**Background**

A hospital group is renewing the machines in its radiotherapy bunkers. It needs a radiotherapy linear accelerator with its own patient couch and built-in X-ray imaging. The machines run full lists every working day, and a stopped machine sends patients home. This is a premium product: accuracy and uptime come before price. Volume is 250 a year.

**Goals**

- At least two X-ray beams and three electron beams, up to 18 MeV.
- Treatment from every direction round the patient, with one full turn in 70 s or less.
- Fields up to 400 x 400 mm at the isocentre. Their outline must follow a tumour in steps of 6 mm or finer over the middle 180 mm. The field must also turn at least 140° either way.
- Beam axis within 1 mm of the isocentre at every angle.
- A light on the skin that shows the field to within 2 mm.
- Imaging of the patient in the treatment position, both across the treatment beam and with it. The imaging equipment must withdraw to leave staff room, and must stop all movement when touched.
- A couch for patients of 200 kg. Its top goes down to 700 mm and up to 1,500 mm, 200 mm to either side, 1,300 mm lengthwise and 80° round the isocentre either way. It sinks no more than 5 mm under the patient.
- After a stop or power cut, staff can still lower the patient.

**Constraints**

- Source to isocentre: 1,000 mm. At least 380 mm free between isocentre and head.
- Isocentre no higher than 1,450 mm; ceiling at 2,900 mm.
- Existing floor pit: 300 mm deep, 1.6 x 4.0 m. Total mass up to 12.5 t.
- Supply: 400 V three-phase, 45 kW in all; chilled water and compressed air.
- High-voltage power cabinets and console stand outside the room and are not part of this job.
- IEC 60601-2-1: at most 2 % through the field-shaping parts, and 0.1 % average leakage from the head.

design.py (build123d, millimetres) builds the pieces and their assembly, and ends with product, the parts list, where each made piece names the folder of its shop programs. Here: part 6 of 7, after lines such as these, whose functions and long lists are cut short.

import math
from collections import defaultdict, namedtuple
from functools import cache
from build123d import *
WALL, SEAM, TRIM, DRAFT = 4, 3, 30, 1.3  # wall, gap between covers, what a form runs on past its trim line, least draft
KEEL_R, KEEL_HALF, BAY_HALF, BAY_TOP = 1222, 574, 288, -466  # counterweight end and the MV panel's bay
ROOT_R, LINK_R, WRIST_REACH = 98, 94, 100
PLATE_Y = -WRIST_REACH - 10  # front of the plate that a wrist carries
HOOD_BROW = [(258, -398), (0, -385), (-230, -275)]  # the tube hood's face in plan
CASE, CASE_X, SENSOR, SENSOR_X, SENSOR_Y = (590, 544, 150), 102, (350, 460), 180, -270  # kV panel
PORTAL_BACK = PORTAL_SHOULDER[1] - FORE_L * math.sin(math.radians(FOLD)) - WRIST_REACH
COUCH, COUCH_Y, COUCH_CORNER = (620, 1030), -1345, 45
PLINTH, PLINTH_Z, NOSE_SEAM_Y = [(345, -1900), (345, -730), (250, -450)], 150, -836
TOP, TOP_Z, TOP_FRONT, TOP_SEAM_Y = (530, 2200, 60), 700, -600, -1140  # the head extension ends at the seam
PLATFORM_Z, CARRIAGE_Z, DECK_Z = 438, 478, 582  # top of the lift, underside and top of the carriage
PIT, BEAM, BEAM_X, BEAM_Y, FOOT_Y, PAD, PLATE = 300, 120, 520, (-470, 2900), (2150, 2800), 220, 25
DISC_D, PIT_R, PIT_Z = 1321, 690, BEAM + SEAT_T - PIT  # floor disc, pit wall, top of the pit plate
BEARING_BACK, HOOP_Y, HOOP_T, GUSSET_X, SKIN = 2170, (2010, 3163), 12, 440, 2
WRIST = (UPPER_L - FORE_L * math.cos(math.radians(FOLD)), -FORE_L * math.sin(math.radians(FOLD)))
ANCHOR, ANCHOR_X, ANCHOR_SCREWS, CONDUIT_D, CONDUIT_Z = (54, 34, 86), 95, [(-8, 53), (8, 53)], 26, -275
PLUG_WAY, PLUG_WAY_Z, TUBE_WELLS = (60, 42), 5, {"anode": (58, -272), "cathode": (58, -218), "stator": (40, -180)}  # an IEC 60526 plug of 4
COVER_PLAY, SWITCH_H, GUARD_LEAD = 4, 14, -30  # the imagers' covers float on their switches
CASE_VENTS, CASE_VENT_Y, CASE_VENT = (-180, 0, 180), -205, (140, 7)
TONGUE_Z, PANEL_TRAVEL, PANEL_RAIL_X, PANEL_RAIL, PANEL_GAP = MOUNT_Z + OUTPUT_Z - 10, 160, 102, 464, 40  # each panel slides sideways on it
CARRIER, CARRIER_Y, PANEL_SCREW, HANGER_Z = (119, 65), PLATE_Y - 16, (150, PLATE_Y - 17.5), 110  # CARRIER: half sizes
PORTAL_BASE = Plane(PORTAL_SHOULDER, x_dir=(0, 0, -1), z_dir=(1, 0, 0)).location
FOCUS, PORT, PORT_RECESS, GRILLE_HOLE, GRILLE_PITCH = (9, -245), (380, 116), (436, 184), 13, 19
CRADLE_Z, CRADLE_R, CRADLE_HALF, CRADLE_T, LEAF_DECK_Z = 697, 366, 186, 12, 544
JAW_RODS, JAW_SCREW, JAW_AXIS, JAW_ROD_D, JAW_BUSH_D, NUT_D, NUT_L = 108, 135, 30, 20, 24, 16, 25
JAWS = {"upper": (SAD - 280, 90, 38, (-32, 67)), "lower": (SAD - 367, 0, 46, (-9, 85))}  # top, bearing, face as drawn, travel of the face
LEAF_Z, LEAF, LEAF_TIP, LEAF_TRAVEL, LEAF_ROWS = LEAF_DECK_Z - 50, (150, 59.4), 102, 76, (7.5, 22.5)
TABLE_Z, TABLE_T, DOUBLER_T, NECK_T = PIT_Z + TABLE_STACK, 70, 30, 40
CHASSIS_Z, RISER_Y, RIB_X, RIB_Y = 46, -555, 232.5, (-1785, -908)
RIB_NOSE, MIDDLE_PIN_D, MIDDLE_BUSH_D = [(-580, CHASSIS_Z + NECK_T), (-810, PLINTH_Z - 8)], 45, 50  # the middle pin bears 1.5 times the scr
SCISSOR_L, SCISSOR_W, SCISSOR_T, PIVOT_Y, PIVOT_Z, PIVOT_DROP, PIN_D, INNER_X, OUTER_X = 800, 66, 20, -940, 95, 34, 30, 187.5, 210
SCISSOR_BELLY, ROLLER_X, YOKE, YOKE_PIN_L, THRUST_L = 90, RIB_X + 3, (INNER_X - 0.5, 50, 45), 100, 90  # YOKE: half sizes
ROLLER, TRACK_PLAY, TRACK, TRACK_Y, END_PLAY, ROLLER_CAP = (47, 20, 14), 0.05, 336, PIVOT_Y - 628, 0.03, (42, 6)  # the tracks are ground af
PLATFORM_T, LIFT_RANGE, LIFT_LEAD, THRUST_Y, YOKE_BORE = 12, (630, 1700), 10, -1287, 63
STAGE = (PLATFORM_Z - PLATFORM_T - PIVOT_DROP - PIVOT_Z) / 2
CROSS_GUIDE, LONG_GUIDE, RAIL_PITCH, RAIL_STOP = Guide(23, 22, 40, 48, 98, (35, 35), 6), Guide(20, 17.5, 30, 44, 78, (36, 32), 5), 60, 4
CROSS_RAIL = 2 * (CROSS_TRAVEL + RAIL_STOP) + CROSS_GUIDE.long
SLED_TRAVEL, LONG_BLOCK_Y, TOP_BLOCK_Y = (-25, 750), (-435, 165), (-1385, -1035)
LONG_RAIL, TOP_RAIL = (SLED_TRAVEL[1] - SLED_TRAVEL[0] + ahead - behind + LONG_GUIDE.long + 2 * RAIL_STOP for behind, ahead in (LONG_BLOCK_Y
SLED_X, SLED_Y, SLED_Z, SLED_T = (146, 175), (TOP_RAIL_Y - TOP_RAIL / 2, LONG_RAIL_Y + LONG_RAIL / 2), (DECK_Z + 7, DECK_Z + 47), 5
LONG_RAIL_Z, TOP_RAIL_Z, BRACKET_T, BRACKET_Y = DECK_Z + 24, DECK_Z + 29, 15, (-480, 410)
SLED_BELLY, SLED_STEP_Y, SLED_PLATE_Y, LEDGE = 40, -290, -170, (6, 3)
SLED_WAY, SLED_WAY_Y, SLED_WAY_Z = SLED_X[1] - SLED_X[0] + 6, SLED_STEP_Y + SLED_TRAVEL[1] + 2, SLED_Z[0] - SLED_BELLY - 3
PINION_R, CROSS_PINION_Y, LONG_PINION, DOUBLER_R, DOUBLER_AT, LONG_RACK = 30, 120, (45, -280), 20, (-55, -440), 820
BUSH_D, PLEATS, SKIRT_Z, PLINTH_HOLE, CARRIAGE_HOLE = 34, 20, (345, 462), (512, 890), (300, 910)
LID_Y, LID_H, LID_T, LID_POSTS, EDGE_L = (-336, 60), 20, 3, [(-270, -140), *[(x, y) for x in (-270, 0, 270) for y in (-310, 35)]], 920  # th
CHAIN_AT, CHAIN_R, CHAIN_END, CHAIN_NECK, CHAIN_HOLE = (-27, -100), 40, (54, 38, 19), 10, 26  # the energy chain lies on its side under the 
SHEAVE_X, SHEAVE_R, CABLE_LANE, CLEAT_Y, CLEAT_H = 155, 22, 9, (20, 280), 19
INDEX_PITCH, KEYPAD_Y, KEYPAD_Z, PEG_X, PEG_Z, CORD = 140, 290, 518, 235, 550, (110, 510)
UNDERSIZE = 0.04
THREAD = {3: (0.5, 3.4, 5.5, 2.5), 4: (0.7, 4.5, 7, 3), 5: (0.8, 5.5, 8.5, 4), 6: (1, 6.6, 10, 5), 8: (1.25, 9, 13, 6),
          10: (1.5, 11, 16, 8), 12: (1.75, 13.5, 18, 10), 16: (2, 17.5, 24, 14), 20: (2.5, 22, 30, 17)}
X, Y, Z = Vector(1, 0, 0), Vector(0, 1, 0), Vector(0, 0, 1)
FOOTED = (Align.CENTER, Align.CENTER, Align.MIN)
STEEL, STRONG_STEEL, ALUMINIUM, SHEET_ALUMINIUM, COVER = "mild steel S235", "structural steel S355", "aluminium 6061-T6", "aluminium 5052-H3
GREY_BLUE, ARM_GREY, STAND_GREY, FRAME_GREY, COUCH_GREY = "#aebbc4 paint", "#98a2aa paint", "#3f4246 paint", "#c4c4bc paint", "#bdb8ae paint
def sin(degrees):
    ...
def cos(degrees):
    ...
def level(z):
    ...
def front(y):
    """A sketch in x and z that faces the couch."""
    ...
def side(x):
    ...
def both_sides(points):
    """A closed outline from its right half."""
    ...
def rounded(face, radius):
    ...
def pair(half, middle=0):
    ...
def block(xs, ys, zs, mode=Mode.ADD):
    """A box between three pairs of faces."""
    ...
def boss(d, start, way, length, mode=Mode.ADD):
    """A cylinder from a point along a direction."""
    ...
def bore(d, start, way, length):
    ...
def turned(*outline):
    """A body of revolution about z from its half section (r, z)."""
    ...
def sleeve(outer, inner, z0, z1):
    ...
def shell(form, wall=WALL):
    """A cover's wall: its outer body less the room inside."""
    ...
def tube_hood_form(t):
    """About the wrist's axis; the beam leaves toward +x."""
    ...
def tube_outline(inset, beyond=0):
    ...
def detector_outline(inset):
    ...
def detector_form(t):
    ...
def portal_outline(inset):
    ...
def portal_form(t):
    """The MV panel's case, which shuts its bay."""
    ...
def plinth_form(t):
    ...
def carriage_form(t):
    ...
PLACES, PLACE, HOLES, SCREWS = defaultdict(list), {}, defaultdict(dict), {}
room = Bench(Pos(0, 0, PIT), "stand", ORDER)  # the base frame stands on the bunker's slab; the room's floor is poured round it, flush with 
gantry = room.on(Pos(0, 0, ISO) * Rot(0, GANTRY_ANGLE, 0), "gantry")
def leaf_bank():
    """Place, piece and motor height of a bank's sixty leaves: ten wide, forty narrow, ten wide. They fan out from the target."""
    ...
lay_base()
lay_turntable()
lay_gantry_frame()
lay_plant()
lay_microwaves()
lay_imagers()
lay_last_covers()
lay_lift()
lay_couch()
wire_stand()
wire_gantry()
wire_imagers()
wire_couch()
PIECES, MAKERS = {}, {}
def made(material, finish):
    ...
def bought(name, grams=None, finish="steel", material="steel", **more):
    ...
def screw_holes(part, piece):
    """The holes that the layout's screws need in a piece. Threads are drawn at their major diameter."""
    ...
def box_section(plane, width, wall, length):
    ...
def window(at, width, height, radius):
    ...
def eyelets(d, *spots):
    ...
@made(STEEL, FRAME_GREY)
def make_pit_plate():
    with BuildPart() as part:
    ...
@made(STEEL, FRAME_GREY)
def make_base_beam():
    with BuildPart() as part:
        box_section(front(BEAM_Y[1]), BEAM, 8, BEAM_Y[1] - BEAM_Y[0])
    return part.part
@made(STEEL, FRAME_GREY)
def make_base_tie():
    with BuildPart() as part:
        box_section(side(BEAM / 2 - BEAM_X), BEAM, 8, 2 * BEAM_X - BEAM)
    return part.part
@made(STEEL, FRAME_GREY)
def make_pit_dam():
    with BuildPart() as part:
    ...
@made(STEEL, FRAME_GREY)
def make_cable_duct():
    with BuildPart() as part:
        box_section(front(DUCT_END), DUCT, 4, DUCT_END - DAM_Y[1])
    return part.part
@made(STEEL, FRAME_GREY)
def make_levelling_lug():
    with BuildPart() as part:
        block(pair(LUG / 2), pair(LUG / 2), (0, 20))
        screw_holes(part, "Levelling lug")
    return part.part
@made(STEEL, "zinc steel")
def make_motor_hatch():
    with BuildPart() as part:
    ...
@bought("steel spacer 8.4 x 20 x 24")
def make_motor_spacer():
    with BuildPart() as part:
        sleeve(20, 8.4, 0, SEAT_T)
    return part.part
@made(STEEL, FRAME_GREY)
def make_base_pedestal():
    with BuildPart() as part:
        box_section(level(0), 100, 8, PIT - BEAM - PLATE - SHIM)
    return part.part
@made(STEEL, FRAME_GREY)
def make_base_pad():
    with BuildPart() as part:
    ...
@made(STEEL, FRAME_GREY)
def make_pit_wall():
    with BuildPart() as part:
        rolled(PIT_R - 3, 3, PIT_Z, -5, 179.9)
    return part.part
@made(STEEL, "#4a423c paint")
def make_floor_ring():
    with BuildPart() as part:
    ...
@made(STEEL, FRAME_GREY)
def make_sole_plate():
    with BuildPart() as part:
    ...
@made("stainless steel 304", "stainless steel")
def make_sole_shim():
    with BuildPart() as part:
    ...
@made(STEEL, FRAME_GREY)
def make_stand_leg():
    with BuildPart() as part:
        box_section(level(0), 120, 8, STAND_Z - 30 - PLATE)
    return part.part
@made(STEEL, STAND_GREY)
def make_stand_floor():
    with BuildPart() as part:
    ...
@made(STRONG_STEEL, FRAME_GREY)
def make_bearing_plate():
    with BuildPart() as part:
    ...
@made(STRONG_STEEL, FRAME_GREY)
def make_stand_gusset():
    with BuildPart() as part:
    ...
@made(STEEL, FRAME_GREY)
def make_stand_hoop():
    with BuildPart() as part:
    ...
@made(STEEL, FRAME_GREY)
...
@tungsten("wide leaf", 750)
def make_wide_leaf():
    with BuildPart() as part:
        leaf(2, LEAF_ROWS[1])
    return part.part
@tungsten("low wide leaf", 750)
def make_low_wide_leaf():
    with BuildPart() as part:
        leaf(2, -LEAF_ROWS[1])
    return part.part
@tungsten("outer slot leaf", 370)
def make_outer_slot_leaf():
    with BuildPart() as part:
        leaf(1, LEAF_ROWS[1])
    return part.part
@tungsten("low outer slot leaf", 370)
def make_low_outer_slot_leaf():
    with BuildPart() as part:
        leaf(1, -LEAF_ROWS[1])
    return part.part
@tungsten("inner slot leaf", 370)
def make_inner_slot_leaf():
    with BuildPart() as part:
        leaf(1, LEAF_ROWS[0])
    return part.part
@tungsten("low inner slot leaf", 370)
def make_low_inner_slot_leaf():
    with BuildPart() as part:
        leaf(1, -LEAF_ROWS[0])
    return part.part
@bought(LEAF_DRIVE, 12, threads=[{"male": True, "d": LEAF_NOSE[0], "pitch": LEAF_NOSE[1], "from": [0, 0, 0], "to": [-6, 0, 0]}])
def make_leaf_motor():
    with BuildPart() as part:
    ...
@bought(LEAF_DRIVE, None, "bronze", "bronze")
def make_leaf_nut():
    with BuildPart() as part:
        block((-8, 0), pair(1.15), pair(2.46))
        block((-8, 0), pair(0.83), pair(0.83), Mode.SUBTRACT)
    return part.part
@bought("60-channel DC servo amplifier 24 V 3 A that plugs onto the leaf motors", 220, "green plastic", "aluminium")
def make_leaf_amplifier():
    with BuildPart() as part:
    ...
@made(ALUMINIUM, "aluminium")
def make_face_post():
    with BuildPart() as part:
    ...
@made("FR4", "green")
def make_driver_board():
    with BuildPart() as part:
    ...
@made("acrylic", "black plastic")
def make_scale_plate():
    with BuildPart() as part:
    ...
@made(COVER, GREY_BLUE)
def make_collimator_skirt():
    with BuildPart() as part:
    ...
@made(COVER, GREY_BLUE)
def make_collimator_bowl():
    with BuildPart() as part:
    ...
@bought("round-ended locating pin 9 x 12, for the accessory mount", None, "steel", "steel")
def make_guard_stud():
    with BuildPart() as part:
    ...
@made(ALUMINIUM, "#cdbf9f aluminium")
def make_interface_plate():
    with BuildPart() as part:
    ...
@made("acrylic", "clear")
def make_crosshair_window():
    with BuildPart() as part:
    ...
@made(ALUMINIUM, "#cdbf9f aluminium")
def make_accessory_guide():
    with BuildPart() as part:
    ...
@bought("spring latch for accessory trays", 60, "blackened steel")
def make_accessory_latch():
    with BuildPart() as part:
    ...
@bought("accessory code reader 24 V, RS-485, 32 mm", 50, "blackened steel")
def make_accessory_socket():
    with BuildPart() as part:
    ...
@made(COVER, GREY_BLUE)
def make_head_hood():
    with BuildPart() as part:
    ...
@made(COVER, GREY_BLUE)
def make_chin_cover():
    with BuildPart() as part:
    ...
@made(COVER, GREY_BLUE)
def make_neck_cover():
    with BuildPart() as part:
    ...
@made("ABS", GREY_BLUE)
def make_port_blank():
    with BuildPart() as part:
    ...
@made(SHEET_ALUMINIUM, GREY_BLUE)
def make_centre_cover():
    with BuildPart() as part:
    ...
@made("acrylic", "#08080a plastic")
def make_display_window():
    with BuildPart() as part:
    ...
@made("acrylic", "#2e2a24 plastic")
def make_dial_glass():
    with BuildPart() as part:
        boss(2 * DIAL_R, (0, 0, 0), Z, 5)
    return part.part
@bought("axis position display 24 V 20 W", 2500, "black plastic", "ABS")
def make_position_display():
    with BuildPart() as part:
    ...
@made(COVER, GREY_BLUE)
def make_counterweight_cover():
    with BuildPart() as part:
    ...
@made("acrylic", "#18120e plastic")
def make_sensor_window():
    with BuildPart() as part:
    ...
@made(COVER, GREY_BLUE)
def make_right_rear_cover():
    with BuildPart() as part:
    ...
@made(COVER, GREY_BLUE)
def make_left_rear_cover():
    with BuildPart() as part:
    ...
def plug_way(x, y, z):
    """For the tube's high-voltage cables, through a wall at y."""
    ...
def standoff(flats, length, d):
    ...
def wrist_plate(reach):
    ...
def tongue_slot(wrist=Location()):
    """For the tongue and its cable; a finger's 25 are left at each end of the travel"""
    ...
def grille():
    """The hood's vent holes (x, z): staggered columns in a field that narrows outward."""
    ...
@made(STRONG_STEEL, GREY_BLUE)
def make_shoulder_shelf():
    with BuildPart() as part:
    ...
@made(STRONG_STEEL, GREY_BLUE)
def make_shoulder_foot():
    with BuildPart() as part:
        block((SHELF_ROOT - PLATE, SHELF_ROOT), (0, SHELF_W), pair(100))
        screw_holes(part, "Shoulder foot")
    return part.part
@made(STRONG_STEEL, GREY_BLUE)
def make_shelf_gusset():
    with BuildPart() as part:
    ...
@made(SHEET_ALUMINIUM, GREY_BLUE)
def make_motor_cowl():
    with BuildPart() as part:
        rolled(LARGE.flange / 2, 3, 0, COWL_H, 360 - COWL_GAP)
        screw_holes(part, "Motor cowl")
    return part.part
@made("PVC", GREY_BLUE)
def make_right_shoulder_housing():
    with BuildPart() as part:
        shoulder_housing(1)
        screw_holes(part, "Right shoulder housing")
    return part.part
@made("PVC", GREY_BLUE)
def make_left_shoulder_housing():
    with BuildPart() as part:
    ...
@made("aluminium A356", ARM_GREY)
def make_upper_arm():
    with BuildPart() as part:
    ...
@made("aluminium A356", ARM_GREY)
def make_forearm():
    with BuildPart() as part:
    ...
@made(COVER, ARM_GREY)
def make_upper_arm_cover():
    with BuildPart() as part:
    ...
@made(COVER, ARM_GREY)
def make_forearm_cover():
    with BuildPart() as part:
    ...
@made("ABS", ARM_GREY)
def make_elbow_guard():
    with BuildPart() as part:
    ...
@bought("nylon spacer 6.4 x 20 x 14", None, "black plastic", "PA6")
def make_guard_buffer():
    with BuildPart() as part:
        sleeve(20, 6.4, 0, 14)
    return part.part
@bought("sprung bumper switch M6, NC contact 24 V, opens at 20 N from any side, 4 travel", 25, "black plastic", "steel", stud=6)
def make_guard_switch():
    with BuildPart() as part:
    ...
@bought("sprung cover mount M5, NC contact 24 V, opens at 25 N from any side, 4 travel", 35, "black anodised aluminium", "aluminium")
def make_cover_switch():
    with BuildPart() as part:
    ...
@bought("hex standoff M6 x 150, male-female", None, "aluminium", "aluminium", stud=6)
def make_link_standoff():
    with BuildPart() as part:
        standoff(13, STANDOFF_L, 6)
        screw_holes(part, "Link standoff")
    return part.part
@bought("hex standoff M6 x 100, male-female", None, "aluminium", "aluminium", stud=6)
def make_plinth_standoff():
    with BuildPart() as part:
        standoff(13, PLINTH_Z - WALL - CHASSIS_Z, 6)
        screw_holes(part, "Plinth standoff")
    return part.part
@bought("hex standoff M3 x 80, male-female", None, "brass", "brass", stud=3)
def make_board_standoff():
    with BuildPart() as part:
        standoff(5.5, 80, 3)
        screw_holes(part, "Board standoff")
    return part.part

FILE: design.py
@bought("hex standoff M3 x 10, male-female", None, "brass", "brass", stud=3)
def make_short_standoff():
    with BuildPart() as part:
        standoff(5.5, 10, 3)
        screw_holes(part, "Short standoff")
    return part.part


@made(ALUMINIUM, ARM_GREY)
def make_wrist_plate():
    with BuildPart() as part:
        wrist_plate(-WRIST_REACH)
        screw_holes(part, "Wrist plate")
    return part.part


@made(ALUMINIUM, ARM_GREY)
def make_panel_tongue():
    with BuildPart() as part:
        wrist_plate(CARRIER_Y)
        screw_holes(part, "Panel tongue")
    return part.part


@bought("slit cable grommet with strain relief, 6 x 26", None, "black rubber", "rubber")
def make_wrist_grommet():
    with BuildPart() as part:
        turned((3, 18), (13.1, 18), (13.1, 0), (17, 0), (17, -3), (5, -18), (3, -18))
    return part.part


@made(ALUMINIUM, "aluminium")
def make_panel_carrier():
    with BuildPart() as part:
        with BuildSketch(front(CARRIER_Y)):
            with Locations((0, TONGUE_Z)):
                Rectangle(2 * CARRIER[0], 2 * CARRIER[1])
            eyelets(30, (50, TONGUE_Z - 30))
        extrude(amount=10)
        screw_holes(part, "Panel carrier")
    return part.part


@made(ALUMINIUM, "aluminium")
def make_carrier_lug():
    with BuildPart() as part:
        block((CARRIER[0], CARRIER[0] + 45), pair(12.5, PANEL_SCREW[1]), (TONGUE_Z - CARRIER[1], TONGUE_Z - CARRIER[1] + NUT_L))
        bore(NUT_D, (*PANEL_SCREW, TONGUE_Z - CARRIER[1]), Z, NUT_L)
    return part.part


@made(ALUMINIUM, "aluminium")
def make_panel_hanger():
    with BuildPart() as part:
        block(pair(28, PANEL_SCREW[0]), (PLATE_Y - 38, PLATE_Y), (HANGER_Z, HANGER_Z + CRADLE_T))
        bore(NUT_D + 1, (*PANEL_SCREW, HANGER_Z), Z, CRADLE_T)
        screw_holes(part, "Panel hanger")
    return part.part


@bought("miniature profile rail guide, size 15 x 464, with end stops", 490)
def make_panel_rail():
    with BuildPart() as part:
        block(pair(PANEL_RAIL / 2), pair(7.5), (-10, 0))
        for x in pair(PANEL_RAIL / 2 - 3.5):
            block(pair(3.5, x), pair(10), (-10, -4))
        screw_holes(part, "Panel rail")
    return part.part


@bought("miniature profile rail guide, size 15 x 464, with end stops", 90)
def make_panel_runner():
    with BuildPart() as part:
        miniature_runner()
        screw_holes(part, "Panel runner")
    return part.part


@bought(SCREW_DRIVE, 150)
def make_panel_lead_screw():
    with BuildPart() as part:
        collared_screw(pair(PANEL_TRAVEL, TONGUE_Z - CARRIER[1] + NUT_L - HANGER_Z))
    return part.part


@bought("aluminium spacer 6.4 x 14 x 40", None, "aluminium", "aluminium")
def make_panel_spacer():
    with BuildPart() as part:
        sleeve(14, 6.4, 0, PANEL_GAP)
    return part.part


@made(ALUMINIUM, GREY_BLUE)
def make_tube_plate():
    with BuildPart() as part:
        extrude(front(-WRIST_REACH) * tube_outline(WALL + COVER_PLAY), 10, dir=-Y)
        block(pair(32, ANCHOR_X), (-WRIST_REACH - 10, -WRIST_REACH), (CONDUIT_Z - 38, -200))  # the tongue for the conduits
        plug_way(ANCHOR_X, -WRIST_REACH, CONDUIT_Z)
        bore(24, (0, -WRIST_REACH, -80), -Y, 10)
        screw_holes(part, "Tube plate")
    return part.part


@bought("oil-cooled rotating-anode X-ray tube 150 kV, with two IEC 60526 wells", 21000, "#d8d4c0 paint", "aluminium")
def make_xray_tube():
    with BuildPart() as part:
        boss(170, (0, 0, -200), Z, 440)
        for z in (-170, 210):
            block(pair(65), (0, -WRIST_REACH - 10 - FOCUS[1]), pair(20, z))
        block((0, 90), pair(42), pair(180))
        for pole in ("anode", "cathode"):
            boss(50, Vector(*TUBE_WELLS[pole], -200) - Vector(FOCUS), -Z, 6)
        screw_holes(part, "Xray tube")
    return part.part


@bought("four-blade kV collimator 24 V", 5500, "#26221e paint", "aluminium")
def make_blade_collimator():
    with BuildPart() as part:
        block((90, 96), pair(42), pair(180))
        block((96, 220), pair(85), pair(150))
        block((205, 220), pair(45), pair(45), Mode.SUBTRACT)
        screw_holes(part, "Blade collimator")
    return part.part


@made(COVER, GREY_BLUE)
def make_tube_hood():
    with BuildPart() as part:
        shell(tube_hood_form)
        split(bisect_by=front(4 - WRIST_REACH))
        with BuildSketch(front(-290)):
            with Locations(grille()):
                Circle(GRILLE_HOLE / 2)
        extrude(amount=130, mode=Mode.SUBTRACT)
        with BuildSketch(side(HOOD_BROW[0][0] - 10)):
            with Locations((FOCUS[1], 0)):
                SlotOverall(*PORT_RECESS, rotation=90)
        extrude(amount=20, mode=Mode.SUBTRACT)
        screw_holes(part, "Tube hood")
    return part.part


@made("ABS", GREY_BLUE)
def make_port_frame():
    with BuildPart() as part:
        with BuildSketch():
            SlotOverall(PORT_RECESS[0] + 14, PORT_RECESS[1] + 40, rotation=90)
            SlotOverall(*PORT, rotation=90, mode=Mode.SUBTRACT)
        extrude(amount=-10)
    return part.part


@bought("spring catch for the bow-tie filter, with brass inserts", 25, GREY_BLUE, "ABS")
def make_filter_catch():
    with BuildPart() as part:
        with BuildSketch():
            RectangleRounded(34, 90, 6)
        extrude(amount=12)
        block((-17, -6), pair(22), (5, 12), Mode.SUBTRACT)
        screw_holes(part, "Filter catch")
    return part.part


@bought("end housing for three cable conduits of 26", None, "black plastic", "PA6")
def make_conduit_anchor():
    with BuildPart() as part:
        length, depth, width = ANCHOR
        block(pair(length / 2), (0, depth), pair(width / 2))
        block(pair(length / 2), (3, depth - 2), pair(width / 2 - 2), Mode.SUBTRACT)
        block(pair(18), (0, 3), (width / 2, width / 2 + 18))
        plug_way(0, 0, 0)
        screw_holes(part, "Conduit anchor")
    return part.part


@bought("knurled heat-set insert M5 x 7", None, "brass", "brass")
def make_thread_insert():
    with BuildPart() as part:
        boss(6.68, (0, 0, 0), -Z, 7)
        screw_holes(part, "Thread insert")
    return part.part


@made(ALUMINIUM, GREY_BLUE)
def make_detector_plate():
    with BuildPart() as part:
        extrude(front(-WRIST_REACH) * detector_outline(WALL + COVER_PLAY), 10, dir=-Y)
        tongue_slot()
        screw_holes(part, "Detector plate")
    return part.part


@bought("amorphous-silicon flat panel detector 400 x 300, 24 V 40 W", 8500, "black plastic", "aluminium")
def make_flat_panel():
    with BuildPart() as part:
        block(pair(165), (-55, 0), pair(230))
        screw_holes(part, "Flat panel")
    return part.part


@made(COVER, GREY_BLUE)
def make_detector_case():
    with BuildPart() as part:
        shell(detector_form)
        split(bisect_by=front(4 - WRIST_REACH))
        with BuildSketch():
            with Locations([(CASE_X + x, CASE_VENT_Y) for x in CASE_VENTS]):
                SlotOverall(*CASE_VENT)
        extrude(amount=CASE[1], both=True, mode=Mode.SUBTRACT)
        screw_holes(part, "Detector case")
    return part.part


@made("ABS", "#c6c2ba plastic")
def make_sensor_cover():
    with BuildPart() as part:
        with BuildSketch(front(SENSOR_Y)):
            with Locations((SENSOR_X, 0)):
                RectangleRounded(*SENSOR, 18)
        extrude(amount=2)
    return part.part


@made(ALUMINIUM, GREY_BLUE)
def make_portal_plate():
    with BuildPart() as part:
        extrude(front(PORTAL_BACK) * rounded(portal_outline(WALL + COVER_PLAY), 24 - WALL - COVER_PLAY), 10, dir=-Y)
        boss(2 * (KEEL_R - 50 - COVER_PLAY), Y * PORTAL_BACK, -Y, 10, Mode.INTERSECT)
        tongue_slot(PORTAL_BASE * Pos(WRIST))
        screw_holes(part, "Portal plate")
    return part.part


@made(COVER, GREY_BLUE)
def make_portal_case():
    with BuildPart() as part:
        shell(portal_form)
        split(bisect_by=front(PORTAL_BACK + 4))
        screw_holes(part, "Portal case")
    return part.part


# Couch
def rib(z0, z1, pivot_z, pivot_d, nose=None):
    """A side rib with the scissors' fixed pivot, and the track of their roller."""
    with BuildSketch(side(-10)) as outline:
        nose = nose or [(RIB_Y[1], z1)]
        Polygon((RIB_Y[0], z0), (nose[0][0], z0), *nose, (RIB_Y[0], z1), align=None)
        with Locations((TRACK_Y, pivot_z)):
            SlotCenterToCenter(TRACK, ROLLER[0] + TRACK_PLAY, mode=Mode.SUBTRACT)
        eyelets(pivot_d, (PIVOT_Y, pivot_z))
    extrude(outline.sketch, 20)


def scissor_arm(hole, middle):
    with BuildSketch(side(-SCISSOR_T / 2)) as outline:
        with BuildLine():  # deepest at the middle pin, where it bends most
            for way, end in ((-1, 0), (1, SCISSOR_L)):
                ThreePointArc((0, way * SCISSOR_W / 2), (SCISSOR_L / 2, way * SCISSOR_BELLY / 2), (SCISSOR_L, way * SCISSOR_W / 2))
                ThreePointArc((end, SCISSOR_W / 2), (end + way * SCISSOR_W / 2, 0), (end, -SCISSOR_W / 2))
        make_face()
        eyelets(hole, (0, 0), (SCISSOR_L, 0))
        eyelets(middle, (SCISSOR_L / 2, 0))
    extrude(outline.sketch, SCISSOR_T)


def flanged_bush(pin, seat, flange=2):
    inner, outer = pin / 2 + 0.03, seat / 2 + 0.03
    turned((inner, -SCISSOR_T), (outer, -SCISSOR_T), (outer, 0), (seat / 2 + 4, 0), (seat / 2 + 4, flange), (inner, flange))

def profile_rail(guide, length):
    half, high = guide.rail_w / 2, guide.rail_h
    block(pair(length / 2), pair(half), (0, high))
    for way in (1, -1):
        block(pair(length / 2), pair(2, way * half), (high / 2, high / 2 + 5), Mode.SUBTRACT)
    for x in pair((length - RAIL_STOP) / 2):
        block(pair(RAIL_STOP / 2, x), pair(half + 3.5), (6, high))


def profile_runner(guide):
    xs, half, high = pair(guide.long / 2), guide.rail_w / 2, guide.rail_h
    block(xs, pair(guide.wide / 2), (high / 4, guide.high))
    block(xs, pair(half + 0.03), (0, high + 0.03), Mode.SUBTRACT)
    for way in (1, -1):
        block(xs, pair(1.97, way * half), (high / 2 + 0.03, high / 2 + 4.97))


def slide_pinion():
    sleeve(2 * PINION_R - 0.2, 14, 0, 18)
    block((0, 9.3), pair(2.5), (0, 18), Mode.SUBTRACT)


LIFT_MOTOR = "planetary gearmotor 64:1, DC servo 48 V 750 W with brake and encoder, and a multi-turn absolute encoder on its hollow output shaft"
SLIDE_MOTOR = "worm gearmotor 60:1, DC servo 48 V 120 W with brake, clutch and encoder, and a multi-turn absolute encoder on the output shaft, past the clutch"
CROSS_UNIT = f"roller profile rail guide, size 25 x {CROSS_RAIL}, static pitch moment 600 N m, with end stops"
LONG_UNIT, TOP_UNIT = (f"profile rail guide, size 20 x {length}, 27 kN static, with end stops" for length in (LONG_RAIL, TOP_RAIL))
DOUBLER_SET = f"rack and pinion set, module 2: two racks {LONG_RACK} long, and an idler of 20 teeth on its bearing stud"
THRUST_UNIT = "ball screw support unit with needle and axial roller bearing, 30 bore, 265 kN static"
LOCK_THREAD = {"d": 30, "pitch": 1.5, "from": [0, 0, 86], "to": [0, 0, 66]}
BALL_SCREW = "ball screw 40 x 10 with flanged nut and safety nut, 125 kN static"


def turntable_arm(z, thickness):
    with BuildSketch(level(z)) as outline:
        Circle(290)
        with Locations((0, -305)):
            Rectangle(440, 630)
        window((0, -225), 56, 520, 10)  # the cables' way
    extrude(outline.sketch, thickness)


@made(STRONG_STEEL, FRAME_GREY)
def make_turntable_plate():
    with BuildPart() as part:
        turntable_arm(TABLE_Z, TABLE_T - DOUBLER_T)
        screw_holes(part, "Turntable plate")
    return part.part


@made(STRONG_STEEL, FRAME_GREY)
def make_turntable_doubler():
    with BuildPart() as part:
        turntable_arm(TABLE_Z + TABLE_T - DOUBLER_T, DOUBLER_T)
        screw_holes(part, "Turntable doubler")
    return part.part


@made(STEEL, "zinc steel")
def make_disc_spacer():
    with BuildPart() as part:
        boss(60, (0, 0, 0), Z, 10)
        screw_holes(part, "Disc spacer")
    return part.part


@made("acetal (POM)", "white plastic")
def make_disc_glide():
    with BuildPart() as part:
        boss(30, (0, 0, 0), -Z, -9.5 - PIT_Z)  # it lands on the pit plate when someone steps on the disc's rim
        screw_holes(part, "Disc glide")
    return part.part


@made(ALUMINIUM, "#cfc8b4 paint")
def make_floor_disc():
    with BuildPart() as part:
        with BuildSketch(level(-9)):
            Circle(DISC_D / 2)
            window((0, -660), 410, 400, 10)
        extrude(amount=10)
        screw_holes(part, "Floor disc")
    return part.part


@made(STEEL, FRAME_GREY)
def make_couch_riser():
    with BuildPart() as part:
        block(pair(200), pair(65, RISER_Y), (TABLE_Z + TABLE_T, CHASSIS_Z - PLATE))
        screw_holes(part, "Couch riser")
    return part.part


@made(STRONG_STEEL, FRAME_GREY)
def make_couch_chassis():
    with BuildPart() as part:
        with BuildSketch(level(CHASSIS_Z - PLATE)):
            Polygon(*both_sides([(300, -1800), (300, -760), (205, RISER_Y + 65)]), align=None)
            window((0, -1540), 320, 380, 60)
        extrude(amount=PLATE)
        screw_holes(part, "Couch chassis")
    return part.part


@made(STRONG_STEEL, FRAME_GREY)
def make_neck_block():
    with BuildPart() as part:
        with BuildSketch(level(-NECK_T / 2)):  # it leads the ribs' moment to the riser; the cables run between the two
            Polygon((35, RISER_Y + 60), (35, -760), (130, -895), (RIB_X, -895), (RIB_X, -590), (195, RISER_Y + 55), align=None)
        extrude(amount=NECK_T)
        screw_holes(part, "Neck block")
    return part.part


@made(STRONG_STEEL, FRAME_GREY)
def make_chassis_rib():
    with BuildPart() as part:
        rib(CHASSIS_Z, PLINTH_Z - 8, PIVOT_Z, BUSH_D, RIB_NOSE)
    return part.part


@made(STRONG_STEEL, FRAME_GREY)
def make_platform_rib():
    with BuildPart() as part:
        rib(PLATFORM_Z - PLATFORM_T - 80, PLATFORM_Z - PLATFORM_T, PIVOT_Z + 2 * STAGE, PIN_D + 0.03)
        screw_holes(part, "Platform rib")
    return part.part


@made(STRONG_STEEL, FRAME_GREY)
def make_thrust_plate():
    with BuildPart() as part:
        with BuildSketch(front(THRUST_Y)):
            Polygon(*both_sides([(150, CHASSIS_Z), (150, PIVOT_Z - 20), (90, 145)]), align=None)
        extrude(amount=PLATE)
        bore(44, (0, THRUST_Y, PIVOT_Z), -Y, PLATE)
        screw_holes(part, "Thrust plate")
    return part.part


@bought("flanged steel-backed PTFE bush 30 x 34 x 20, 250 MPa static", None, "bronze", "bronze")
def make_pivot_bush():
    with BuildPart() as part:
        flanged_bush(PIN_D, BUSH_D)
    return part.part


@bought("flanged steel-backed PTFE bush 45 x 50 x 20, 250 MPa static", None, "bronze", "bronze")
def make_middle_bush():
    with BuildPart() as part:
        flanged_bush(MIDDLE_PIN_D, MIDDLE_BUSH_D, 2.5 - END_PLAY)
    return part.part


@made(STRONG_STEEL, "black paint")
def make_inner_scissor_arm():
    with BuildPart() as part:
        scissor_arm(BUSH_D, MIDDLE_BUSH_D)
    return part.part


@made(STRONG_STEEL, "black paint")
def make_outer_scissor_arm():
    with BuildPart() as part:
        scissor_arm(PIN_D + 0.03, MIDDLE_PIN_D + 0.03)
        screw_holes(part, "Outer scissor arm")
    return part.part


@made(STEEL, "black paint")
def make_scissor_tie():
    with BuildPart() as part:
        box_section(side(-INNER_X), 40, 4, 2 * INNER_X)
    return part.part


@made("hardened shaft steel", "steel")
def make_long_axle():
    with BuildPart() as part:
        boss(PIN_D - UNDERSIZE, (-RIB_X - 20, 0, 0), X, 2 * RIB_X + 40)
    return part.part


@made("hardened shaft steel", "steel")
def make_short_axle():
    with BuildPart() as part:
        boss(PIN_D - UNDERSIZE, (-OUTER_X - 20, 0, 0), X, 2 * OUTER_X + 40)
    return part.part


@made("hardened shaft steel", "steel")
def make_middle_axle():
    with BuildPart() as part:
        boss(MIDDLE_PIN_D - UNDERSIZE, (-OUTER_X - 20, 0, 0), X, 2 * OUTER_X + 40)
    return part.part


@made(STEEL, "zinc steel")
def make_axle_spacer():
    with BuildPart() as part:
        sleeve(35, 31, 0, RIB_X - OUTER_X)
    return part.part


@made("steel C45", "blackened steel")
def make_lift_yoke():
    with BuildPart() as part:
        block(*map(pair, YOKE))
        bore(YOKE_BORE, Y * -YOKE[1], Y, 2 * YOKE[1])
        for hand in (1, -1):
            bore(PIN_D, X * hand * YOKE[0], X * -hand, YOKE[0])
        screw_holes(part, "Lift yoke")
    return part.part


@made("alloy steel 42CrMo4", "steel")
def make_yoke_pin():
    with BuildPart() as part:
        body, journal, length, end = PIN_D / 2 - 0.01, ROLLER[1] / 2 + 0.005, YOKE_PIN_L, ROLLER[2] - 0.5  # a slip fit in its bore, and a k6 journal with a shoulder for the roller
        turned((0, -length), (body - 1, -length), (body, 1 - length), (body, -1), (body - 1, 0), (journal, 0), (journal, end - 1), (journal - 1, end), (0, end))
        screw_holes(part, "Yoke pin")
    return part.part


@made("alloy steel 42CrMo4", "steel")
def make_roller_pin():
    with BuildPart() as part:
        body, journal, seat, end = PIN_D / 2 - 0.01, ROLLER[1] / 2 + 0.005, OUTER_X + SCISSOR_T - ROLLER_X, ROLLER[2] - 0.5
        tail, rim = seat - SCISSOR_T + 1.5, ROLLER_CAP[0] / 2
        turned((0, tail), (body - 1, tail), (body, tail + 1), (body, seat), (rim, seat), (rim, -1), (13.5, -1), (13.5, 0), (journal, 0), (journal, end - 1), (journal - 1, end), (0, end))
        screw_holes(part, "Roller pin")
    return part.part


@bought("stepped shaft end washer 42 x 6, countersunk for M6", 55, "blackened steel")
def make_roller_cap():
    with BuildPart() as part:
        boss(27, (0, 0, 0), Z, 1)
        boss(ROLLER_CAP[0], (0, 0, 1), Z, ROLLER_CAP[1] - 1)
        screw_holes(part, "Roller cap")
    return part.part


@bought("pack of shim rings 30 x 42, about 0.5, chosen at assembly", 3)
def make_pivot_shim():
    with BuildPart() as part:
        sleeve(42, PIN_D + 0.2, 0, 0.5 - END_PLAY)
    return part.part


@bought("BEARING 6204")
def make_track_roller():
    with BuildPart() as part:
        sleeve(*ROLLER[:2], 0, ROLLER[2])
    return part.part


@bought(THRUST_UNIT, 4200, "blackened steel")
def make_thrust_bearing():
    with BuildPart() as part:
        block(pair(48), pair(48), (0, THRUST_L))
        bore(50.1, (0, 0, 0), Z, THRUST_L)
        screw_holes(part, "Thrust bearing")
    return part.part


@bought(THRUST_UNIT, 650)
def make_thrust_bearing_race():
    with BuildPart() as part:
        sleeve(50, 29.98, 0.5, 66)
    return part.part


@bought("precision lock nut M30 x 1.5, 45 x 20, with locking pegs", 130, "blackened steel", threads=[{"male": False, **LOCK_THREAD}])
def make_lift_lock_nut():
    with BuildPart() as part:
        sleeve(45, 30, 66, 86)
        for turn in range(0, 360, 90):
            with Locations(Rot(0, 0, turn) * Pos(22.5, 0, 76)):
                Box(4, 5, 20, mode=Mode.SUBTRACT)
    return part.part


@bought(LIFT_MOTOR, 8500, "black paint")
def make_lift_gearmotor():
    with BuildPart() as part:
        block(pair(48), pair(48), (0, 10))
        boss(84, (0, 0, 10), Z, 230)
        bore(34.1, (0, 0, 0), Z, 44)
        screw_holes(part, "Lift gearmotor")
    return part.part


@bought(LIFT_MOTOR, 200)
def make_lift_gearmotor_shaft():
    with BuildPart() as part:
        sleeve(34, 20.04, 0, 44)
        block((0, 12.8), pair(3), (0, 44), Mode.SUBTRACT)
    return part.part


@bought(BALL_SCREW, 5300, threads=[{"male": True, **LOCK_THREAD}])
def make_lift_screw():
    with BuildPart() as part:
        turned((0, -518), (20, -518), (20, 0.5), (15, 0.5), (15, 86), (10, 86), (10, THRUST_L + 39), (9, THRUST_L + 40), (0, THRUST_L + 40))  # solid under the lock nut: 620 mm2
        block((0, 12.5), pair(3), (THRUST_L + 4, THRUST_L + 36))
    return part.part


@bought(BALL_SCREW, 1700)
def make_lift_nut():
    with BuildPart() as part:
        boss(YOKE_BORE - 0.1, Y * -YOKE[1], Y, 2 * YOKE[1])
        boss(93, Y * -YOKE[1], -Y, 14)
        block(pair(50), pair(80), pair(35), Mode.INTERSECT)
        bore(40.1, Y * -80, Y, 160)
        screw_holes(part, "Lift nut")
    return part.part


@made(COVER, "#8f979c paint")
def make_couch_plinth():
    with BuildPart() as part:
        shell(plinth_form)
        block(pair(400), (-2000, NOSE_SEAM_Y - 1), (12, 200), Mode.INTERSECT)
        with BuildSketch(level(PLINTH_Z - 10)):
            with Locations((0, sum(RIB_Y) / 2)):
                RectangleRounded(*PLINTH_HOLE, 12)
        extrude(amount=20, mode=Mode.SUBTRACT)
        screw_holes(part, "Couch plinth")
    return part.part


@made(COVER, "#8f979c paint")
def make_plinth_nose():
    with BuildPart() as part:
        shell(plinth_form)
        block(pair(400), (NOSE_SEAM_Y, 0), (12, 200), Mode.INTERSECT)  # the router takes 1250 at most: the plinth is split
        screw_holes(part, "Plinth nose")
    return part.part


@bought("pleated lift bellows 596 x 1006 with a zip seam, coated fabric", 3500, COUCH_GREY.replace("paint", "fabric"), "fabric")
def make_bellows():
    with BuildPart() as part:
        height = PLATFORM_Z - PLATFORM_T - PLINTH_Z
        for inset, mode in ((0, Mode.ADD), (7, Mode.SUBTRACT)):
            folds = [(inset + 12 + 32 * (k % 2), PLINTH_Z + height * k / (2 * PLEATS)) for k in range(2 * PLEATS + 1)]
            corners = lambda x, y: both_sides([(x - 18, -y), (x, 18 - y), (x, y - 18), (x - 18, y)])
            add(Solid.make_loft([level(z) * Wire.make_polygon(corners(COUCH[0] / 2 - fold, COUCH[1] / 2 - fold)) for fold, z in folds], ruled=True), mode=mode)
    return part.part


@made(STRONG_STEEL, "black paint")
def make_lift_platform():
    with BuildPart() as part:
        with BuildSketch(level(PLATFORM_Z - PLATFORM_T)):
            RectangleRounded(COUCH[0] - 2 * SKIN, COUCH[1] - 2 * SKIN, COUCH_CORNER - SKIN)
            window((CHAIN_AT[0], CHAIN_AT[1] - 2 * CHAIN_R), CHAIN_END[0] + 6, CHAIN_NECK + 2, 3)
        extrude(amount=PLATFORM_T)
        screw_holes(part, "Lift platform")
    return part.part


@made(SHEET_ALUMINIUM, COUCH_GREY)
def make_platform_lid():
    with BuildPart() as part:
        with BuildSketch():
            with Locations((0, sum(LID_Y) / 2)):
                RectangleRounded(COUCH[0] - 4 * SKIN, LID_Y[1] - LID_Y[0], 5)
            window((-54, CHAIN_AT[1]), COUCH[0], CHAIN_NECK + 1.5, 3)
        extrude(amount=LID_T)
        screw_holes(part, "Platform lid")
    return part.part


@bought("spacer 12 x 4.3 x 20", 5, "aluminium", "aluminium")
def make_lid_spacer():
    with BuildPart() as part:
        sleeve(12, 4.3, 0, LID_H)
    return part.part


@bought("end bracket with riser, strain relief and thread inserts, of an energy chain 19 x 30, radius 40, 380 long", 50, "black plastic", "PA6")
def make_chain_bracket():
    with BuildPart() as part:
        length, width, height = CHAIN_END
        block(pair(length / 2), pair(width / 2), (0.3, height))
        Box(length, CHAIN_NECK, CARRIAGE_Z - PLATFORM_Z, align=FOOTED)
        screw_holes(part, "Chain bracket")
    return part.part


@bought("flanged cable sheave 44 with a keeper strap, push fit on an axle of 30", 50, "black plastic", "PA6")
def make_cable_sheave():
    with BuildPart() as part:
        r, half = (PIN_D - UNDERSIZE) / 2 - 0.04, 1.5 * CABLE_LANE + 0.5
        turned(*[(radius, z) for z, radius in both_sides([(half + 2, r), (half + 2, SHEAVE_R + 9), (half, SHEAVE_R + 9), (half, SHEAVE_R)])])
    return part.part


@bought("cable cleat for three cables of 6 to 8", 15, "black plastic", "PA6")
def make_cable_cleat():
    with BuildPart() as part:
        Box(60, 16, CLEAT_H, align=FOOTED)
        block(pair(1.5 * CABLE_LANE), pair(8), (4, 12), Mode.SUBTRACT)
        screw_holes(part, "Cable cleat")
    return part.part


@bought("pressure-sensitive safety edge ISO 13856-2, 8.2 kohm, 920 long, sensing on both faces", 140, "black rubber", "rubber EPDM")
def make_safety_edge():
    with BuildPart() as part:
        with BuildSketch(front(0)):
            with Locations((4, 2)):  # it stands out past the keypad
                RectangleRounded(24, 7, 3)
            with Locations((-WALL / 2, 9.9)):
                Rectangle(WALL + 0.06, 20, mode=Mode.SUBTRACT)
        extrude(amount=EDGE_L / 2, both=True)
    return part.part


@made(SHEET_ALUMINIUM, COUCH_GREY)
def make_platform_skirt():
    with BuildPart() as part:
        with BuildSketch(level(SKIRT_Z[0])):
            RectangleRounded(*COUCH, COUCH_CORNER)
            window((0, 0), COUCH[0] - 2 * SKIN, COUCH[1] - 2 * SKIN, COUCH_CORNER - SKIN)
            split(bisect_by=front(0.5), keep=Keep.BOTTOM)
        extrude(amount=SKIRT_Z[1] - SKIRT_Z[0])
        screw_holes(part, "Platform skirt")
    return part.part


@made(SHEET_ALUMINIUM, COUCH_GREY)
def make_side_flap():
    with BuildPart() as part:
        with BuildSketch(side(COUCH[0] / 2)):
            with Locations((0, 400)):
                RectangleRounded(920, 90, 6)
            window((0, 445), 110, 30, 6)  # finger grip
        extrude(amount=3)
        screw_holes(part, "Side flap")
    return part.part


@bought("flush hinge 36 x 60", 40, "chrome")
def make_flap_hinge():
    with BuildPart() as part:
        block((0, 3), pair(18), (-50, 10))
        boss(7, (3.5, -18, -20), Y, 36)
        screw_holes(part, "Flap hinge")
    return part.part


@bought(CROSS_UNIT, 1900)
def make_cross_rail():
    with BuildPart() as part:
        profile_rail(CROSS_GUIDE, CROSS_RAIL)
        screw_holes(part, "Cross rail")
    return part.part


@bought(CROSS_UNIT, 610)
def make_cross_runner():
    with BuildPart() as part:
        profile_runner(CROSS_GUIDE)
        screw_holes(part, "Cross runner")
    return part.part


@bought(LONG_UNIT, 3200)
def make_long_rail():
    with BuildPart() as part:
        profile_rail(LONG_GUIDE, LONG_RAIL)
        screw_holes(part, "Long rail")
    return part.part


@bought(LONG_UNIT, 300)
def make_long_runner():
    with BuildPart() as part:
        profile_runner(LONG_GUIDE)
        screw_holes(part, "Long runner")
    return part.part


@bought(TOP_UNIT, 2700)
def make_top_rail():
    with BuildPart() as part:
        profile_rail(LONG_GUIDE, TOP_RAIL)
        screw_holes(part, "Top rail")
    return part.part


@bought(TOP_UNIT, 300)
def make_top_runner():
    with BuildPart() as part:
        profile_runner(LONG_GUIDE)
        screw_holes(part, "Top runner")
    return part.part


@bought("rack and pinion set, module 2, 580 long", 1700)
def make_cross_rack():
    with BuildPart() as part:
        block(pair(290), pair(10), (0, 20))
        screw_holes(part, "Cross rack")
    return part.part


@bought("rack and pinion set, module 2, 580 long", 370)
def make_cross_pinion():
    with BuildPart() as part:
        slide_pinion()
    return part.part


@bought(f"rack and pinion set, module 2, {LONG_RACK} long", 3000)
def make_long_rack():
    with BuildPart() as part:
        block(pair(LONG_RACK / 2), pair(10), (0, 25))
        screw_holes(part, "Long rack")
    return part.part


@bought(f"rack and pinion set, module 2, {LONG_RACK} long", 370)
def make_long_pinion():
    with BuildPart() as part:
        slide_pinion()
    return part.part


@bought(DOUBLER_SET, 3000)
def make_doubler_rack():
    with BuildPart() as part:
        block(pair(LONG_RACK / 2), pair(10), (0, 25))
        screw_holes(part, "Doubler rack")
    return part.part


@bought(DOUBLER_SET, 300)
def make_doubler_pinion():
    with BuildPart() as part:
        sleeve(2 * DOUBLER_R - 0.2, 14.06, -39, -2)
    return part.part


@bought(DOUBLER_SET, 60)
def make_doubler_stud():
    with BuildPart() as part:
        turned((0, -42), (11, -42), (11, -39.05), (7, -39.05), (7, -1.95), (14, -1.95), (14, 0), (0, 0))
        screw_holes(part, "Doubler stud")
    return part.part


@made(ALUMINIUM, "aluminium")
def make_pinion_guard():
    with BuildPart() as part:
        with BuildSketch():  # it fills the nip between pinion and rack to 3
            Polygon(*both_sides([(55, -PINION_R - 25), (55, PINION_R - 3)]), align=None)
            eyelets(2 * PINION_R + 6, (0, 0))
            window((0, PINION_R), 50, 40, 1)
        extrude(amount=20)
        screw_holes(part, "Pinion guard")
    return part.part


@bought(SLIDE_MOTOR, 3200, "black paint")
def make_slide_gearmotor():
    with BuildPart() as part:
        block(pair(60), pair(40), (-6, 0))
        block(pair(38), pair(40), (-76, -6))
        boss(64, (0, 40, -42), Y, 170)
        bore(14.1, (0, 0, 0), -Z, 60)
        screw_holes(part, "Slide gearmotor")
    return part.part


@bought(SLIDE_MOTOR, 140)
def make_slide_gearmotor_shaft():
    with BuildPart() as part:
        boss(14.02, (0, 0, -60), Z, 110)
        block((0, 9), pair(2.5), (33, 50))
    return part.part


@made(ALUMINIUM, "aluminium")
def make_carriage_floor():
    with BuildPart() as part:
        with BuildSketch(level(CARRIAGE_Z)):
            RectangleRounded(596, 980, 30)
            eyelets(30, (0, CROSS_PINION_Y))
            eyelets(CHAIN_HOLE, CHAIN_AT)
        extrude(amount=12)
        screw_holes(part, "Carriage floor")
    return part.part


@made(ALUMINIUM, "aluminium")
def make_carriage_web():
    with BuildPart() as part:
        block(pair(10), pair(465), (CARRIAGE_Z + 12, DECK_Z - 12))
        bore(24, (-10, KEYPAD_Y, KEYPAD_Z + 10), X, 20)
        screw_holes(part, "Carriage web")
    return part.part


def sled_ways():
    """The two slots in which the sled's bars run, open to the rear."""
    with BuildSketch(level(SLED_WAY_Z)) as slots:
        with Locations([(x, SLED_WAY_Y - COUCH[1] / 2) for x in pair(sum(SLED_X) / 2)]):
            RectangleRounded(SLED_WAY, COUCH[1], 8)
    extrude(slots.sketch, 2 * SLED_BELLY, mode=Mode.SUBTRACT)


@made(ALUMINIUM, "aluminium")
def make_carriage_rib():
    with BuildPart() as part:
        with BuildSketch(front(10)):
            Polygon(*both_sides([(269, CARRIAGE_Z + 12), (269, DECK_Z - 12)]), align=None)
            window((-70, (CARRIAGE_Z + DECK_Z) / 2), 100, 36, 12)  # for the cables
        extrude(amount=20)
        sled_ways()
    return part.part


@made(ALUMINIUM, "aluminium")
def make_carriage_deck():
    with BuildPart() as part:
        with BuildSketch(level(DECK_Z - 12)):
            RectangleRounded(586, 980, 30)
            eyelets(30, LONG_PINION)
        extrude(amount=12)
        sled_ways()
        screw_holes(part, "Carriage deck")
    return part.part


@made(COVER, COUCH_GREY)
def make_carriage_cover():
    with BuildPart() as part:
        shell(carriage_form)
        split(bisect_by=level(SKIRT_Z[1] + 4))
        with BuildSketch(level(DECK_Z - 5)):
            with Locations((0, sum(BRACKET_Y) / 2)):
                RectangleRounded(*CARRIAGE_HOLE, 8)
        extrude(amount=15, mode=Mode.SUBTRACT)
        bore(12, (-COUCH[0], KEYPAD_Y, KEYPAD_Z + 10), X, 2 * COUCH[0])
        for x in pair(CORD[0]):
            bore(14, (x, -COUCH[1] / 2 - 2, CORD[1]), Y, 10)
        sled_ways()
        screw_holes(part, "Carriage cover")
    return part.part


@bought("couch side keypad 24 V with two stop contacts and brass inserts", 450, "#141416 plastic", "ABS")
def make_couch_keypad():
    with BuildPart() as part:
        with BuildSketch():
            RectangleRounded(350, 88, 10)
        extrude(amount=14)
        with Locations((20, 0, 14)), GridLocations(30, 44, 9, 2):
            Box(20, 11, 2.5, align=FOOTED)
        bore(22, (-145, 0, 14), -Z, 10)
        screw_holes(part, "Couch keypad")
    return part.part


@bought("cord grommet with bend relief, 10 x 14", None, "black rubber", "rubber")
def make_cord_grommet():
    with BuildPart() as part:
        turned((5, -6), (7.1, -6), (7.1, 0), (10, 0), (10, 3), (6.5, 14), (5, 14))
    return part.part


@bought("pendant hook M5", None, "black plastic", "PA6")
def make_pendant_peg():
    with BuildPart() as part:
        block(pair(12), (-36, 0), pair(6))
        block(pair(12), (-36, -32), (6, 10))
        screw_holes(part, "Pendant peg")
    return part.part


@bought("hand pendant 24 V with enable bars and stop button", 700, "#26282a plastic", "ABS")
def make_pendant():
    with BuildPart() as part:
        block(pair(36), (-40, -0.5), (-270, -25))
        fillet(part.edges(), 12)
        block(pair(22), (-28, -13), (-45, 16))
        block(pair(14), (-28, -13), (-14, 6), Mode.SUBTRACT)
        with Locations(front(-40).location * Pos(0, -160)), GridLocations(18, 24, 3, 6):
            Box(12, 14, 2, align=FOOTED)
    return part.part


@made(STRONG_STEEL, "#8f979c paint")
def make_sled_plate():
    with BuildPart() as part:
        with BuildSketch(level(SLED_Z[1])):
            with Locations((0, (SLED_Y[0] + SLED_PLATE_Y) / 2)):
                RectangleRounded(2 * (SLED_X[1] - SLED_T), SLED_PLATE_Y - SLED_Y[0], 5)
            window((DOUBLER_AT[0] + DOUBLER_R + 10, 0), 26, 2 * 1250, 6)  # for the top's rack
        extrude(amount=SLED_T)
        screw_holes(part, "Sled plate")
    return part.part


def sled_bar(hand):
    (back, nose), (low, high) = SLED_Y, SLED_Z
    with BuildSketch(side(hand * sum(SLED_X) / 2)) as outline:
        Polygon((back, high), (back, low - SLED_BELLY), (SLED_STEP_Y - 2 * SLED_BELLY, low - SLED_BELLY), (SLED_STEP_Y, low), (nose, low), (nose, high), align=None)
    extrude(outline.sketch, (SLED_X[1] - SLED_X[0]) / 2, both=True)


@made(STRONG_STEEL, "#8f979c paint")
def make_right_sled_bar():
    with BuildPart() as part:
        sled_bar(1)
        screw_holes(part, "Right sled bar")
    return part.part


@made(STRONG_STEEL, "#8f979c paint")
def make_left_sled_bar():
    with BuildPart() as part:
        sled_bar(-1)
        screw_holes(part, "Left sled bar")
    return part.part


@made(STRONG_STEEL, "#8f979c paint")
def make_rail_ledge():
    with BuildPart() as part:
        Box(TOP_RAIL, *LEDGE, align=FOOTED)
    return part.part


@made(STRONG_STEEL, "zinc steel")
def make_runner_bracket():
    with BuildPart() as part:
        block(pair(BRACKET_T / 2), BRACKET_Y, (DECK_Z, SLED_Z[1] - 1))
        screw_holes(part, "Runner bracket")
    return part.part


@made(STRONG_STEEL, "#8f979c paint")
def make_top_saddle():
    with BuildPart() as part:
        block(pair(PLATE / 2), (TOP_BLOCK_Y[0] - 52, TOP_BLOCK_Y[1] + 52), (SLED_Z[0], TOP_Z - TOP[2]))
        screw_holes(part, "Top saddle")
    return part.part


@bought("carbon-fibre sandwich couch top 2200 x 530, indexed, with potted inserts, 227 kg", 14000, "#17120f plastic", "carbon fibre")
def make_couch_top():
    with BuildPart() as part:
        with BuildSketch(level(TOP_Z - TOP[2])):  # bought from a composites maker: the shop lays no carbon
            with Locations((0, TOP_FRONT - TOP[1] / 2)):
                RectangleRounded(*TOP[:2], 50)
        extrude(amount=TOP[2])
        with BuildSketch(front(TOP_FRONT)):
            Polygon(*both_sides([(TOP[0] / 2 - 35, TOP_Z - TOP[2]), (TOP[0] / 2 + 1, TOP_Z - 20), (TOP[0] / 2 + 1, TOP_Z - 5), (TOP[0] / 2 - 4, TOP_Z)]), align=None)
        extrude(amount=TOP[1], mode=Mode.INTERSECT)
        split(bisect_by=Plane((0, TOP_FRONT, TOP_Z - 18), z_dir=(0, -sin(14), cos(14))))
        with Locations((0, TOP_FRONT - TOP[1] / 2, TOP_Z - 8)), GridLocations(TOP[0], INDEX_PITCH, 2, 14):  # index notches
            Cylinder(10, 8, align=FOOTED, mode=Mode.SUBTRACT)
        block(pair(TOP[0]), pair(0.75, TOP_SEAM_Y), (TOP_Z - 6, TOP_Z), Mode.SUBTRACT)
        screw_holes(part, "Couch top")
    return part.part


@made("stainless steel 304", "stainless steel")
def make_extension_strap():
    with BuildPart() as part:
        with BuildSketch(side(0)):
            RectangleRounded(116, 16, 3)
        extrude(amount=2)
        screw_holes(part, "Extension strap")
    return part.part


# Screws
STANDARDS, BUTTON_HEAD = {"Cap": "ISO4762 M", "Button": "ISO7380 M", "Sunk": "ISO10642 M", "Set": "ISO4026 M", "Dowel": "ISO2338 "}, {3: 5.7, 4: 7.6, 5: 9.5, 6: 10.5, 8: 14}


def make_dowel(d, length):
    with BuildPart() as part:
        turned((0, 0), (d / 2, 0), (d / 2, length - 2), (d / 2 - 0.5, length), (0, length))
    return part.part


def make_screw(kind, d, length):
    if kind == "Dowel":
        return make_dowel(d, length)
    _, _, head, key = THREAD[d]
    r = BUTTON_HEAD.get(d, 0) / 2
    crown = {"Cap": [(d / 2, 0), (head / 2, 0), (head / 2, d)], "Button": [(d / 2, 0), (r, 0), (0.9 * r, 0.22 * d), (0.45 * r, 0.55 * d)],
             "Sunk": [(d / 2, -0.62 * d), (1.12 * d, 0)], "Set": [(d / 2, 0)]}[kind]
    with BuildPart() as part:
        turned((0, -length), (d / 2, -length), *crown, (0, crown[-1][1]))
        with BuildSketch(level(crown[-1][1])):
            RegularPolygon(key / 2 if kind == "Cap" else 0.3 * d, 6, major_radius=False)
        extrude(amount=-0.4 * d, mode=Mode.SUBTRACT)
    return part.part

def piece_list():
    """What is made and what is bought; a bought unit lists the threads that screws enter, and a plate those of its studs."""
    pieces = {name: dict(facts) for name, facts in PIECES.items()}
    for name, facts in pieces.items():
        threads = [{"male": False, "d": h.d, "pitch": THREAD[h.d][0], "from": list(thread_mouth(shape[name], h)), "to": list(h.at - h.out * (h.length + 2 * THREAD[h.d][0]))}
                   for h in HOLES[name].values() if h.kind == "tap" and ("bought" in facts or h.d == 20)]
        if d := facts.pop("stud", 0):
            threads.append({"male": True, "d": d, "pitch": THREAD[d][0], "from": [0, 0, 0], "to": [0, 0, -2 * d]})
        facts.update({"threads": threads} if threads else {})
    return pieces | {name: {"bought": f"{STANDARDS[kind]}{d}x{length}"} for name, (kind, d, length) in SCREWS.items()}


def thread_mouth(solid, hole):
    beside = Plane(hole.at, z_dir=hole.out).x_dir * (hole.d / 2 + 0.3)
    return next(hole.at - hole.out * depth for depth in range(hole.length) if solid.solid().is_inside(hole.at + beside - hole.out * (depth + 0.7)))


def arms(**angles):
    return {f"{arm} {joint}": angle for arm, three in angles.items() for joint, angle in zip(("shoulder", "elbow", "wrist"), three)}


def field(radius=35, bank=-55):
    """A round field: the jaws close on it, and each leaf runs to its edge."""
    leaves = {f"leaf {letter}{k}": round(math.sqrt(max(radius ** 2 - y ** 2, 1)) - LEAF_TIP - bank, 1) for letter in "AB" for k, (y, _, _) in enumerate(leaf_bank(), 1)}
    return leaves | {"leaf bank " + letter: bank for letter in "AB"} | {f"{tier} jaw {k}": -12 for tier in JAWS for k in (1, 2)}


if __name__ == "__main__":
    shape = {name: make() for name, make in MAKERS.items()} | {name: make_screw(*size) for name, size in SCREWS.items()}
    assembly = Compound(children=[
        *[at * shape["Pit plate"] for at in PLACES["Pit plate"]],  # Pit plate
        *[at * shape["Base beam"] for at in PLACES["Base beam"]],  # Base beam
        *[at * shape["Base tie"] for at in PLACES["Base tie"]],  # Base tie
        *[at * shape["Pit dam"] for at in PLACES["Pit dam"]],  # Pit dam
        *[at * shape["Cable duct"] for at in PLACES["Cable duct"]],  # Cable duct
        *[at * shape["Levelling lug"] for at in PLACES["Levelling lug"]],  # Levelling lug
        *[at * shape["Motor hatch"] for at in PLACES["Motor hatch"]],  # Motor hatch
        *[at * shape["Motor spacer"] for at in PLACES["Motor spacer"]],  # Motor spacer
        *[at * shape["Base pedestal"] for at in PLACES["Base pedestal"]],  # Base pedestal
        *[at * shape["Base pad"] for at in PLACES["Base pad"]],  # Base pad
        *[at * shape["Pit wall"] for at in PLACES["Pit wall"]],  # Pit wall
        *[at * shape["Floor ring"] for at in PLACES["Floor ring"]],  # Floor ring
        *[at * shape["Sole plate"] for at in PLACES["Sole plate"]],  # Sole plate
        *[at * shape["Sole shim"] for at in PLACES["Sole shim"]],  # Sole shim
        *[at * shape["Stand leg"] for at in PLACES["Stand leg"]],  # Stand leg
        *[at * shape["Stand floor"] for at in PLACES["Stand floor"]],  # Stand floor
        *[at * shape["Bearing plate"] for at in PLACES["Bearing plate"]],  # Bearing plate
        *[at * shape["Stand gusset"] for at in PLACES["Stand gusset"]],  # Stand gusset
        *[at * shape["Stand hoop"] for at in PLACES["Stand hoop"]],  # Stand hoop
        *[at * shape["Roof tie"] for at in PLACES["Roof tie"]],  # Roof tie
        *[at * shape["Stand front"] for at in PLACES["Stand front"]],  # Stand front
        *[at * shape["Stand back"] for at in PLACES["Stand back"]],  # Stand back
        *[at * shape["Stand roof"] for at in PLACES["Stand roof"]],  # Stand roof
        *[at * shape["Stand door"] for at in PLACES["Stand door"]],  # Stand door
        *[at * shape["Stop panel"] for at in PLACES["Stop panel"]],  # Stop panel
        *[at * shape["Stop button"] for at in PLACES["Stop button"]],  # Stop button
        *[at * shape["Main ring outer"] for at in PLACES["Main ring outer"]],  # Main ring outer
        *[at * shape["Main ring inner"] for at in PLACES["Main ring inner"]],  # Main ring inner
        *[at * shape["Table ring outer"] for at in PLACES["Table ring outer"]],  # Table ring outer
        *[at * shape["Table ring inner"] for at in PLACES["Table ring inner"]],  # Table ring inner
        *[at * shape["Main sprocket"] for at in PLACES["Main sprocket"]],  # Main sprocket
        *[at * shape["Main pinion"] for at in PLACES["Main pinion"]],  # Main pinion
        *[at * shape["Pinion hub"] for at in PLACES["Pinion hub"]],  # Pinion hub
        *[at * shape["Pinion housing"] for at in PLACES["Pinion housing"]],  # Pinion housing
        *[at * shape["Pinion bearing outer"] for at in PLACES["Pinion bearing outer"]],  # Pinion bearing outer
        *[at * shape["Pinion bearing inner"] for at in PLACES["Pinion bearing inner"]],  # Pinion bearing inner
        *[at * shape["Switch plate"] for at in PLACES["Switch plate"]],  # Switch plate
        *[at * shape["Gantry limit switch"] for at in PLACES["Gantry limit switch"]],  # Gantry limit switch
        *[at * shape["Gantry limit shaft"] for at in PLACES["Gantry limit shaft"]],  # Gantry limit shaft
        *[at * shape["Main chain"] for at in PLACES["Main chain"]],  # Main chain
        *[at * shape["Table sprocket"] for at in PLACES["Table sprocket"]],  # Table sprocket
        *[at * shape["Table pinion"] for at in PLACES["Table pinion"]],  # Table pinion
        *[at * shape["Table chain"] for at in PLACES["Table chain"]],  # Table chain
        *[at * shape["Main tensioner"] for at in PLACES["Main tensioner"]],  # Main tensioner
        *[at * shape["Main idler stud"] for at in PLACES["Main idler stud"]],  # Main idler stud
        *[at * shape["Main idler"] for at in PLACES["Main idler"]],  # Main idler
        *[at * shape["Table tensioner"] for at in PLACES["Table tensioner"]],  # Table tensioner
        *[at * shape["Table idler stud"] for at in PLACES["Table idler stud"]],  # Table idler stud
        *[at * shape["Table idler"] for at in PLACES["Table idler"]],  # Table idler
        *[at * shape["Table spacer"] for at in PLACES["Table spacer"]],  # Table spacer
        *[at * shape["Table gearmotor"] for at in PLACES["Table gearmotor"]],  # Table gearmotor
        *[at * shape["Table gearmotor shaft"] for at in PLACES["Table gearmotor shaft"]],  # Table gearmotor shaft
        *[at * shape["Large reducer"] for at in PLACES["Large reducer"]],  # Large reducer
        *[at * shape["Large reducer output"] for at in PLACES["Large reducer output"]],  # Large reducer output
        *[at * shape["Large wave generator"] for at in PLACES["Large wave generator"]],  # Large wave generator
        *[at * shape["Small reducer"] for at in PLACES["Small reducer"]],  # Small reducer
        *[at * shape["Small reducer output"] for at in PLACES["Small reducer output"]],  # Small reducer output
        *[at * shape["Small wave generator"] for at in PLACES["Small wave generator"]],  # Small wave generator
        *[at * shape["Large motor housing"] for at in PLACES["Large motor housing"]],  # Large motor housing
        *[at * shape["Small motor housing"] for at in PLACES["Small motor housing"]],  # Small motor housing
        *[at * shape["Large stator"] for at in PLACES["Large stator"]],  # Large stator
        *[at * shape["Large rotor"] for at in PLACES["Large rotor"]],  # Large rotor
        *[at * shape["Small stator"] for at in PLACES["Small stator"]],  # Small stator
        *[at * shape["Small rotor"] for at in PLACES["Small rotor"]],  # Small rotor
